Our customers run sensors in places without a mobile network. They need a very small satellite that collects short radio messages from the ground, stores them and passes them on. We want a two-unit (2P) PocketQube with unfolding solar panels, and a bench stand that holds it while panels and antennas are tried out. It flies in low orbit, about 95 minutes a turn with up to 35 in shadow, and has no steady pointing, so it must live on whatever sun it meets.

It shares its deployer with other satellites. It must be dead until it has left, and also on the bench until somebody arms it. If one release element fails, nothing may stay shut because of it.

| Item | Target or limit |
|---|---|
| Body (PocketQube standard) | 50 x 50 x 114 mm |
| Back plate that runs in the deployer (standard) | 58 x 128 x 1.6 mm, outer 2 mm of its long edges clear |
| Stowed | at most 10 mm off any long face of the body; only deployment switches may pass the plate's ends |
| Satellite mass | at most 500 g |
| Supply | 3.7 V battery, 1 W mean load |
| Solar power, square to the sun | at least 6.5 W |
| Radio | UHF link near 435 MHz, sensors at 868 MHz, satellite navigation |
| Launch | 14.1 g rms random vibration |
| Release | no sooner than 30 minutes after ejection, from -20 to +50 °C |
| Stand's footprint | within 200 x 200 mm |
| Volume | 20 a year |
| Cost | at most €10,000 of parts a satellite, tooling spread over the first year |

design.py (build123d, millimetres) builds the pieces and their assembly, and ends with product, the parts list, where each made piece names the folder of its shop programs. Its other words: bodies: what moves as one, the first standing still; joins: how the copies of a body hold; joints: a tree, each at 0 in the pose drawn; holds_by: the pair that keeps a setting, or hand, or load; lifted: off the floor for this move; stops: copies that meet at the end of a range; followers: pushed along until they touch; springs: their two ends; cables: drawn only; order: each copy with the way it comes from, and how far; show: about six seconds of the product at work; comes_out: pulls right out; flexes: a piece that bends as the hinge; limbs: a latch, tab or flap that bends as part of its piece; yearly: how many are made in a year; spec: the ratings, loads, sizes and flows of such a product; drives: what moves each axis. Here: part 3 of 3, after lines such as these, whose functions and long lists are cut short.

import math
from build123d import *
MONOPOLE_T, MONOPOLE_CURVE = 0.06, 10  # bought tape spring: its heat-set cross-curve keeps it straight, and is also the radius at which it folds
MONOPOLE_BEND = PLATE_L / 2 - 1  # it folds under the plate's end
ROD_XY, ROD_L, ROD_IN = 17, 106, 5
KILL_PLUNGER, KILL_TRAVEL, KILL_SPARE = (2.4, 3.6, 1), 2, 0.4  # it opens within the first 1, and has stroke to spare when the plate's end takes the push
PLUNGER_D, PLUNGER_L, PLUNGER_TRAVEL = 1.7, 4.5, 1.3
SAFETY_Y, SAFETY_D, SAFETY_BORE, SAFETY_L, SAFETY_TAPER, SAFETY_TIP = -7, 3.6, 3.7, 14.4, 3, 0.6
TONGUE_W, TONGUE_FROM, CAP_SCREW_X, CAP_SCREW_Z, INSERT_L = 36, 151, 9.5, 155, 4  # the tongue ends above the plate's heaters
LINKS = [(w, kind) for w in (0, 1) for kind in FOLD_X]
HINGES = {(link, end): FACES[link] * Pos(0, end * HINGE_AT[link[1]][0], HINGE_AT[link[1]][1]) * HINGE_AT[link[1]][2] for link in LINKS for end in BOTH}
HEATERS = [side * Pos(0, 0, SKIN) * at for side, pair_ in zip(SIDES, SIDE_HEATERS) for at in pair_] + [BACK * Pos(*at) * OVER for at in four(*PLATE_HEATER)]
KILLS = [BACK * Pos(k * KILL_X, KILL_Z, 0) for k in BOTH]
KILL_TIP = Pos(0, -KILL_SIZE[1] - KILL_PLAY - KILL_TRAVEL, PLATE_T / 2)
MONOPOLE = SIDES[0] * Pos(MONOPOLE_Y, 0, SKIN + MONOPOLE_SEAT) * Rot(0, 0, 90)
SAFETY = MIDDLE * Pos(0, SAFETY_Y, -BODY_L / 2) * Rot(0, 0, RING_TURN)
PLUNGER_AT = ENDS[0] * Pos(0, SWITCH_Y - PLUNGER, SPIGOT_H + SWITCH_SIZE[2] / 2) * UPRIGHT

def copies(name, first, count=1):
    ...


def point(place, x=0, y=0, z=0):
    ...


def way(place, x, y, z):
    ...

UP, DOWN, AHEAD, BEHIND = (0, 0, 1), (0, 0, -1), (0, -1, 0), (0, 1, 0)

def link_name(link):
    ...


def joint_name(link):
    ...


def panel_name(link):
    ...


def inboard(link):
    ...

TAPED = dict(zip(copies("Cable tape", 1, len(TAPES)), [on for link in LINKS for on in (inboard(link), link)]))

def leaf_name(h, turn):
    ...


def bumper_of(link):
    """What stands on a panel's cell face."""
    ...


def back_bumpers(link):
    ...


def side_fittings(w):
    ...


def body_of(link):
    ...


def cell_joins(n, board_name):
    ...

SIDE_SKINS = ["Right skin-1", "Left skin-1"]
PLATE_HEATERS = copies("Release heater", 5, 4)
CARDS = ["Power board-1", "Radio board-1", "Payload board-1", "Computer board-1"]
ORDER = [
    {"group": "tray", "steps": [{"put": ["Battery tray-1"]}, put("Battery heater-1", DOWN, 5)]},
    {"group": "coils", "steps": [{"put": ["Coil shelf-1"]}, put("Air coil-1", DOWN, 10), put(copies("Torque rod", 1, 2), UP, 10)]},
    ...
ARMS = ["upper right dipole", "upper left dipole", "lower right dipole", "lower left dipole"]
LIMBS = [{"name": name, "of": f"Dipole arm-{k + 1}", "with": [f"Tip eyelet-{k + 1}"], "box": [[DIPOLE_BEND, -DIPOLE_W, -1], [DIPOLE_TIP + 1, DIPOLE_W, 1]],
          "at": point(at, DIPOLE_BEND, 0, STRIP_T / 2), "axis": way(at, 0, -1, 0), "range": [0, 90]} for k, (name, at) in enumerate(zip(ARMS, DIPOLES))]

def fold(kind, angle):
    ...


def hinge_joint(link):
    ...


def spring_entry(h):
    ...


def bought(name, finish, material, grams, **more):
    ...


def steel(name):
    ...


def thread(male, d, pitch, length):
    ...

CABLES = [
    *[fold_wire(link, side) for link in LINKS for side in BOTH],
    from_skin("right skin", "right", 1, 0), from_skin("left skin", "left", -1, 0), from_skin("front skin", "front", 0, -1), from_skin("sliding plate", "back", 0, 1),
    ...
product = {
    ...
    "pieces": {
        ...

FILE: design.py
        "Pin clip": bought("E-clip DIN 6799 size 0.8", "stainless steel", "stainless spring steel 301", 0.004, flexible=True),
        "Hinge screw with thread lock": steel("ISO7045 M1.6x3"),
        "Tie screw with thread lock": steel("ISO7045 M1.6x4"),
        "Post screw with thread lock": steel("ISO7045 M1.6x6"),
        "Monopole screw with thread lock": bought("wafer head screw M1.6 x 3, head 3 x 0.5", "stainless steel", "stainless steel 304", 0.07, threads=thread(True, 1.6, 0.35, -3)),
        "Side screw with thread lock": steel("ISO7045 M1.6x4"),
        "End screw with thread lock": steel("ISO7045 M1.6x6"),
        "Patch screw with thread lock": steel("ISO7045 M1.6x6"),
        "Root screw with thread lock": steel("ISO7045 M1.6x10"),
        "Skin screw with thread lock": steel("ISO7045 M2x6"),
        "Switch screw with thread lock": steel("ISO7045 M3x10"),
        "Cap screw": steel("ISO7045 M3x10"),
        "Thin nut": steel("ISO4035 M1.6"),
        "Stack nut with thread lock": steel("ISO4032 M2"),
        "Stack rod with thread lock": steel(f"ROD M2x{ROD_L}"),
        "Skin washer": steel("ISO7089 M2"),
        "Cap washer": steel("ISO7089 M3"),
        "Tie washer": bought("small washer ISO 7092 1.6", "stainless steel", "stainless steel 304", 0.02),
        "Monopole washer": bought("stainless spacer 3.5 x 1.7 x 0.6", "stainless steel", "stainless steel 304", 0.035),
        "Cap insert": {"bought": f"INSERT M3x{INSERT_L}"},
        "Dipole screw with thread lock": bought("nylon pan head screw M2 x 4", "#e3dcc6 plastic", "PA6", 0.04, threads=thread(True, 2, 0.4, -4)),
        "Vented screw with thread lock": bought("vented nylon pan head screw M2 x 4, bore 0.8", "#e3dcc6 plastic", "PA6", 0.04, threads=thread(True, 2, 0.4, -4)),
        # a fingertip holds it against the screw's 20 N mm
        "Dipole nut": bought("nylon nut M2", "#e3dcc6 plastic", "PA6", 0.02, threads=thread(False, 2, 0.4, 1.6)),
    },
    "bodies": {"body": ["Stand-1"], **{link_name(link): body_of(link) for link in LINKS}, "safety pin": ["Safety pin-1", "O-ring-1", "Key ring-1", "Tag-1", "Eyelet-1"],
               "monopole": ["Monopole-1"], "switch plunger": ["Switch plunger-1"], **{f"deployment plunger {n}": [f"Deployment plunger-{n}"] for n in (1, 2)}},
    "joins": [  # all solder is SAC305
        *[join for k, link in enumerate(LINKS) for join in cell_joins(k + 1, panel_name(link))], *cell_joins(7, "Front skin-1"),
        *[[name, panel_name(link), "glue"] for link in LINKS for name in bumper_of(link) + back_bumpers(link)],
        *[[name, SIDE_SKINS[w], how] for w in (0, 1) for names, how in zip(side_fittings(w), ("glue", "solder")) for name in names],
        *[[name, "Sliding plate-1", "solder"] for name in PLATE_HEATERS],
        *[[f"Release transistor-{n + 1}", SIDE_SKINS[n // 2] if n < 4 else "Sliding plate-1", "solder"] for n in range(8)],
        ["Ballast plate-1", "Stand-1", "glue"],
        *[[f"{name}-{n}", f"Dipole arm-{n}", "solder"] for name in ("Tip eyelet", "Solder bead") for n in range(1, 5)],
        *[[name, "Sliding plate-1", "solder"] for name in copies("Dipole arm", 1, 4)],  # the feed only; screws carry the strips
        ["Patch antenna-1", "Patch carrier-1", "glue"], ["Patch carrier-1", "Front skin-1", "glue"], ["Patch antenna-1", "Front skin-1", "solder"],
        *[[name, "Coil shelf-1", "glue"] for name in ("Air coil-1", "Torque rod-1", "Torque rod-2")], ["Battery-1", "Battery tray-1", "glue"], ["Battery pad-1", "Battery-1", "glue"],
        ["Battery heater-1", "Battery tray-1", "glue"], *[[name, panel_name(link) if link else SIDE_SKINS[k // 6], "glue"] for k, (name, link) in enumerate(TAPED.items())],
        *[[f"Stack connector-{k + 1}", CARDS[k], "solder"] for k in range(3)], *[[name, "Sliding plate-1", "solder"] for name in copies("Deployment switch", 1, 2)],
        *[[name, "Stand cap-1", "press"] for name in copies("Cap insert", 1, 2)],  # knurled, and melted in with an iron
        ["Key ring-1", "Safety pin-1", "linked"], ["Key ring-1", "Eyelet-1", "linked"],
    ],
    "joints": [*[hinge_joint(link) for link in LINKS],
               {"name": "monopole", "type": "hinge", "on": "body", "moves": "monopole", "at": point(MONOPOLE, MONOPOLE_BEND, 0, MONOPOLE_T / 2), "axis": way(MONOPOLE, 0, 1, 0),
                "range": [0, 90], "flexes": "Monopole-1"},
               {"name": "safety pin", "type": "slide", "on": "body", "moves": "safety pin", "at": point(SAFETY), "axis": list(DOWN), "range": [0, SAFETY_L + 0.1],
                "comes_out": True, "lifted": True, "holds_by": ["O-ring-1", "Bottom plate-1"]},
               {"name": "switch plunger", "type": "slide", "on": "body", "moves": "switch plunger", "at": point(PLUNGER_AT), "axis": list(AHEAD), "range": [0, PLUNGER_TRAVEL]},
               *[{"name": f"deployment plunger {n}", "type": "slide", "on": "body", "moves": f"deployment plunger {n}", "at": point(at * KILL_TIP), "axis": list(UP),
                  "range": [0, KILL_TRAVEL]} for n, at in enumerate(KILLS, 1)]],
    "followers": [{"joint": "switch plunger", "between": ["Switch plunger-1", "Safety pin-1"], "toward": 1}],
    "stops": [*[{"joint": joint_name(link), "at": 0, "between": [leaf_name((link, 1), 0), leaf_name((link, 1), 180)]} for link in LINKS],
              *[{"joint": joint_name(link), "at": 180, "between": [leaf_name((link, 1), 0), leaf_name((link, 1), 180)]} for link in LINKS if inboard(link)],
              *[{"joint": joint_name((w, "inner")), "at": 90, "between": [panel_name((w, "inner")), side_fittings(w)[0][0]]} for w in (0, 1)],
              {"joint": "safety pin", "at": 0, "between": ["Safety pin-1", "Bottom skin-1"]}],
    "drives": [],  # springs open every axis; nothing has a motor
    "limbs": LIMBS,
    "springs": [spring_entry(h) for h in HINGES],
    "cables": CABLES,
    "order": ORDER,
    "show": [
        {"move": {"monopole": 90, **fold("outer", 180)}, "seconds": 0.8}, {"move": fold("middle", 180), "seconds": 0.7}, {"move": fold("inner", 90), "seconds": 0.7},
        {"move": {**dict.fromkeys(ARMS, 90), **{f"deployment plunger {n}": KILL_TRAVEL - KILL_SPARE for n in (1, 2)}}, "seconds": 0.6},
        {"move": {**dict.fromkeys(ARMS, 0), **{f"deployment plunger {n}": 0 for n in (1, 2)}}, "seconds": 0.7},
        {"move": {**fold("inner", 0), **fold("middle", 90), **fold("outer", 90), "monopole": 0}, "seconds": 1.4},
        {"move": {**fold("middle", 0), **fold("outer", 0)}, "seconds": 1.2}],
    "spec": {"grams": 410 + 180 + 600, "volts": 3.7, "watts": 1, "hot": {"Battery heater-1": 40, **dict.fromkeys(copies("Release heater", 1, len(HEATERS)), 200)}, "size": [356, None, None]},  # grams: an estimate for the satellite, plus the stand with pin and tag, and its ballast
}
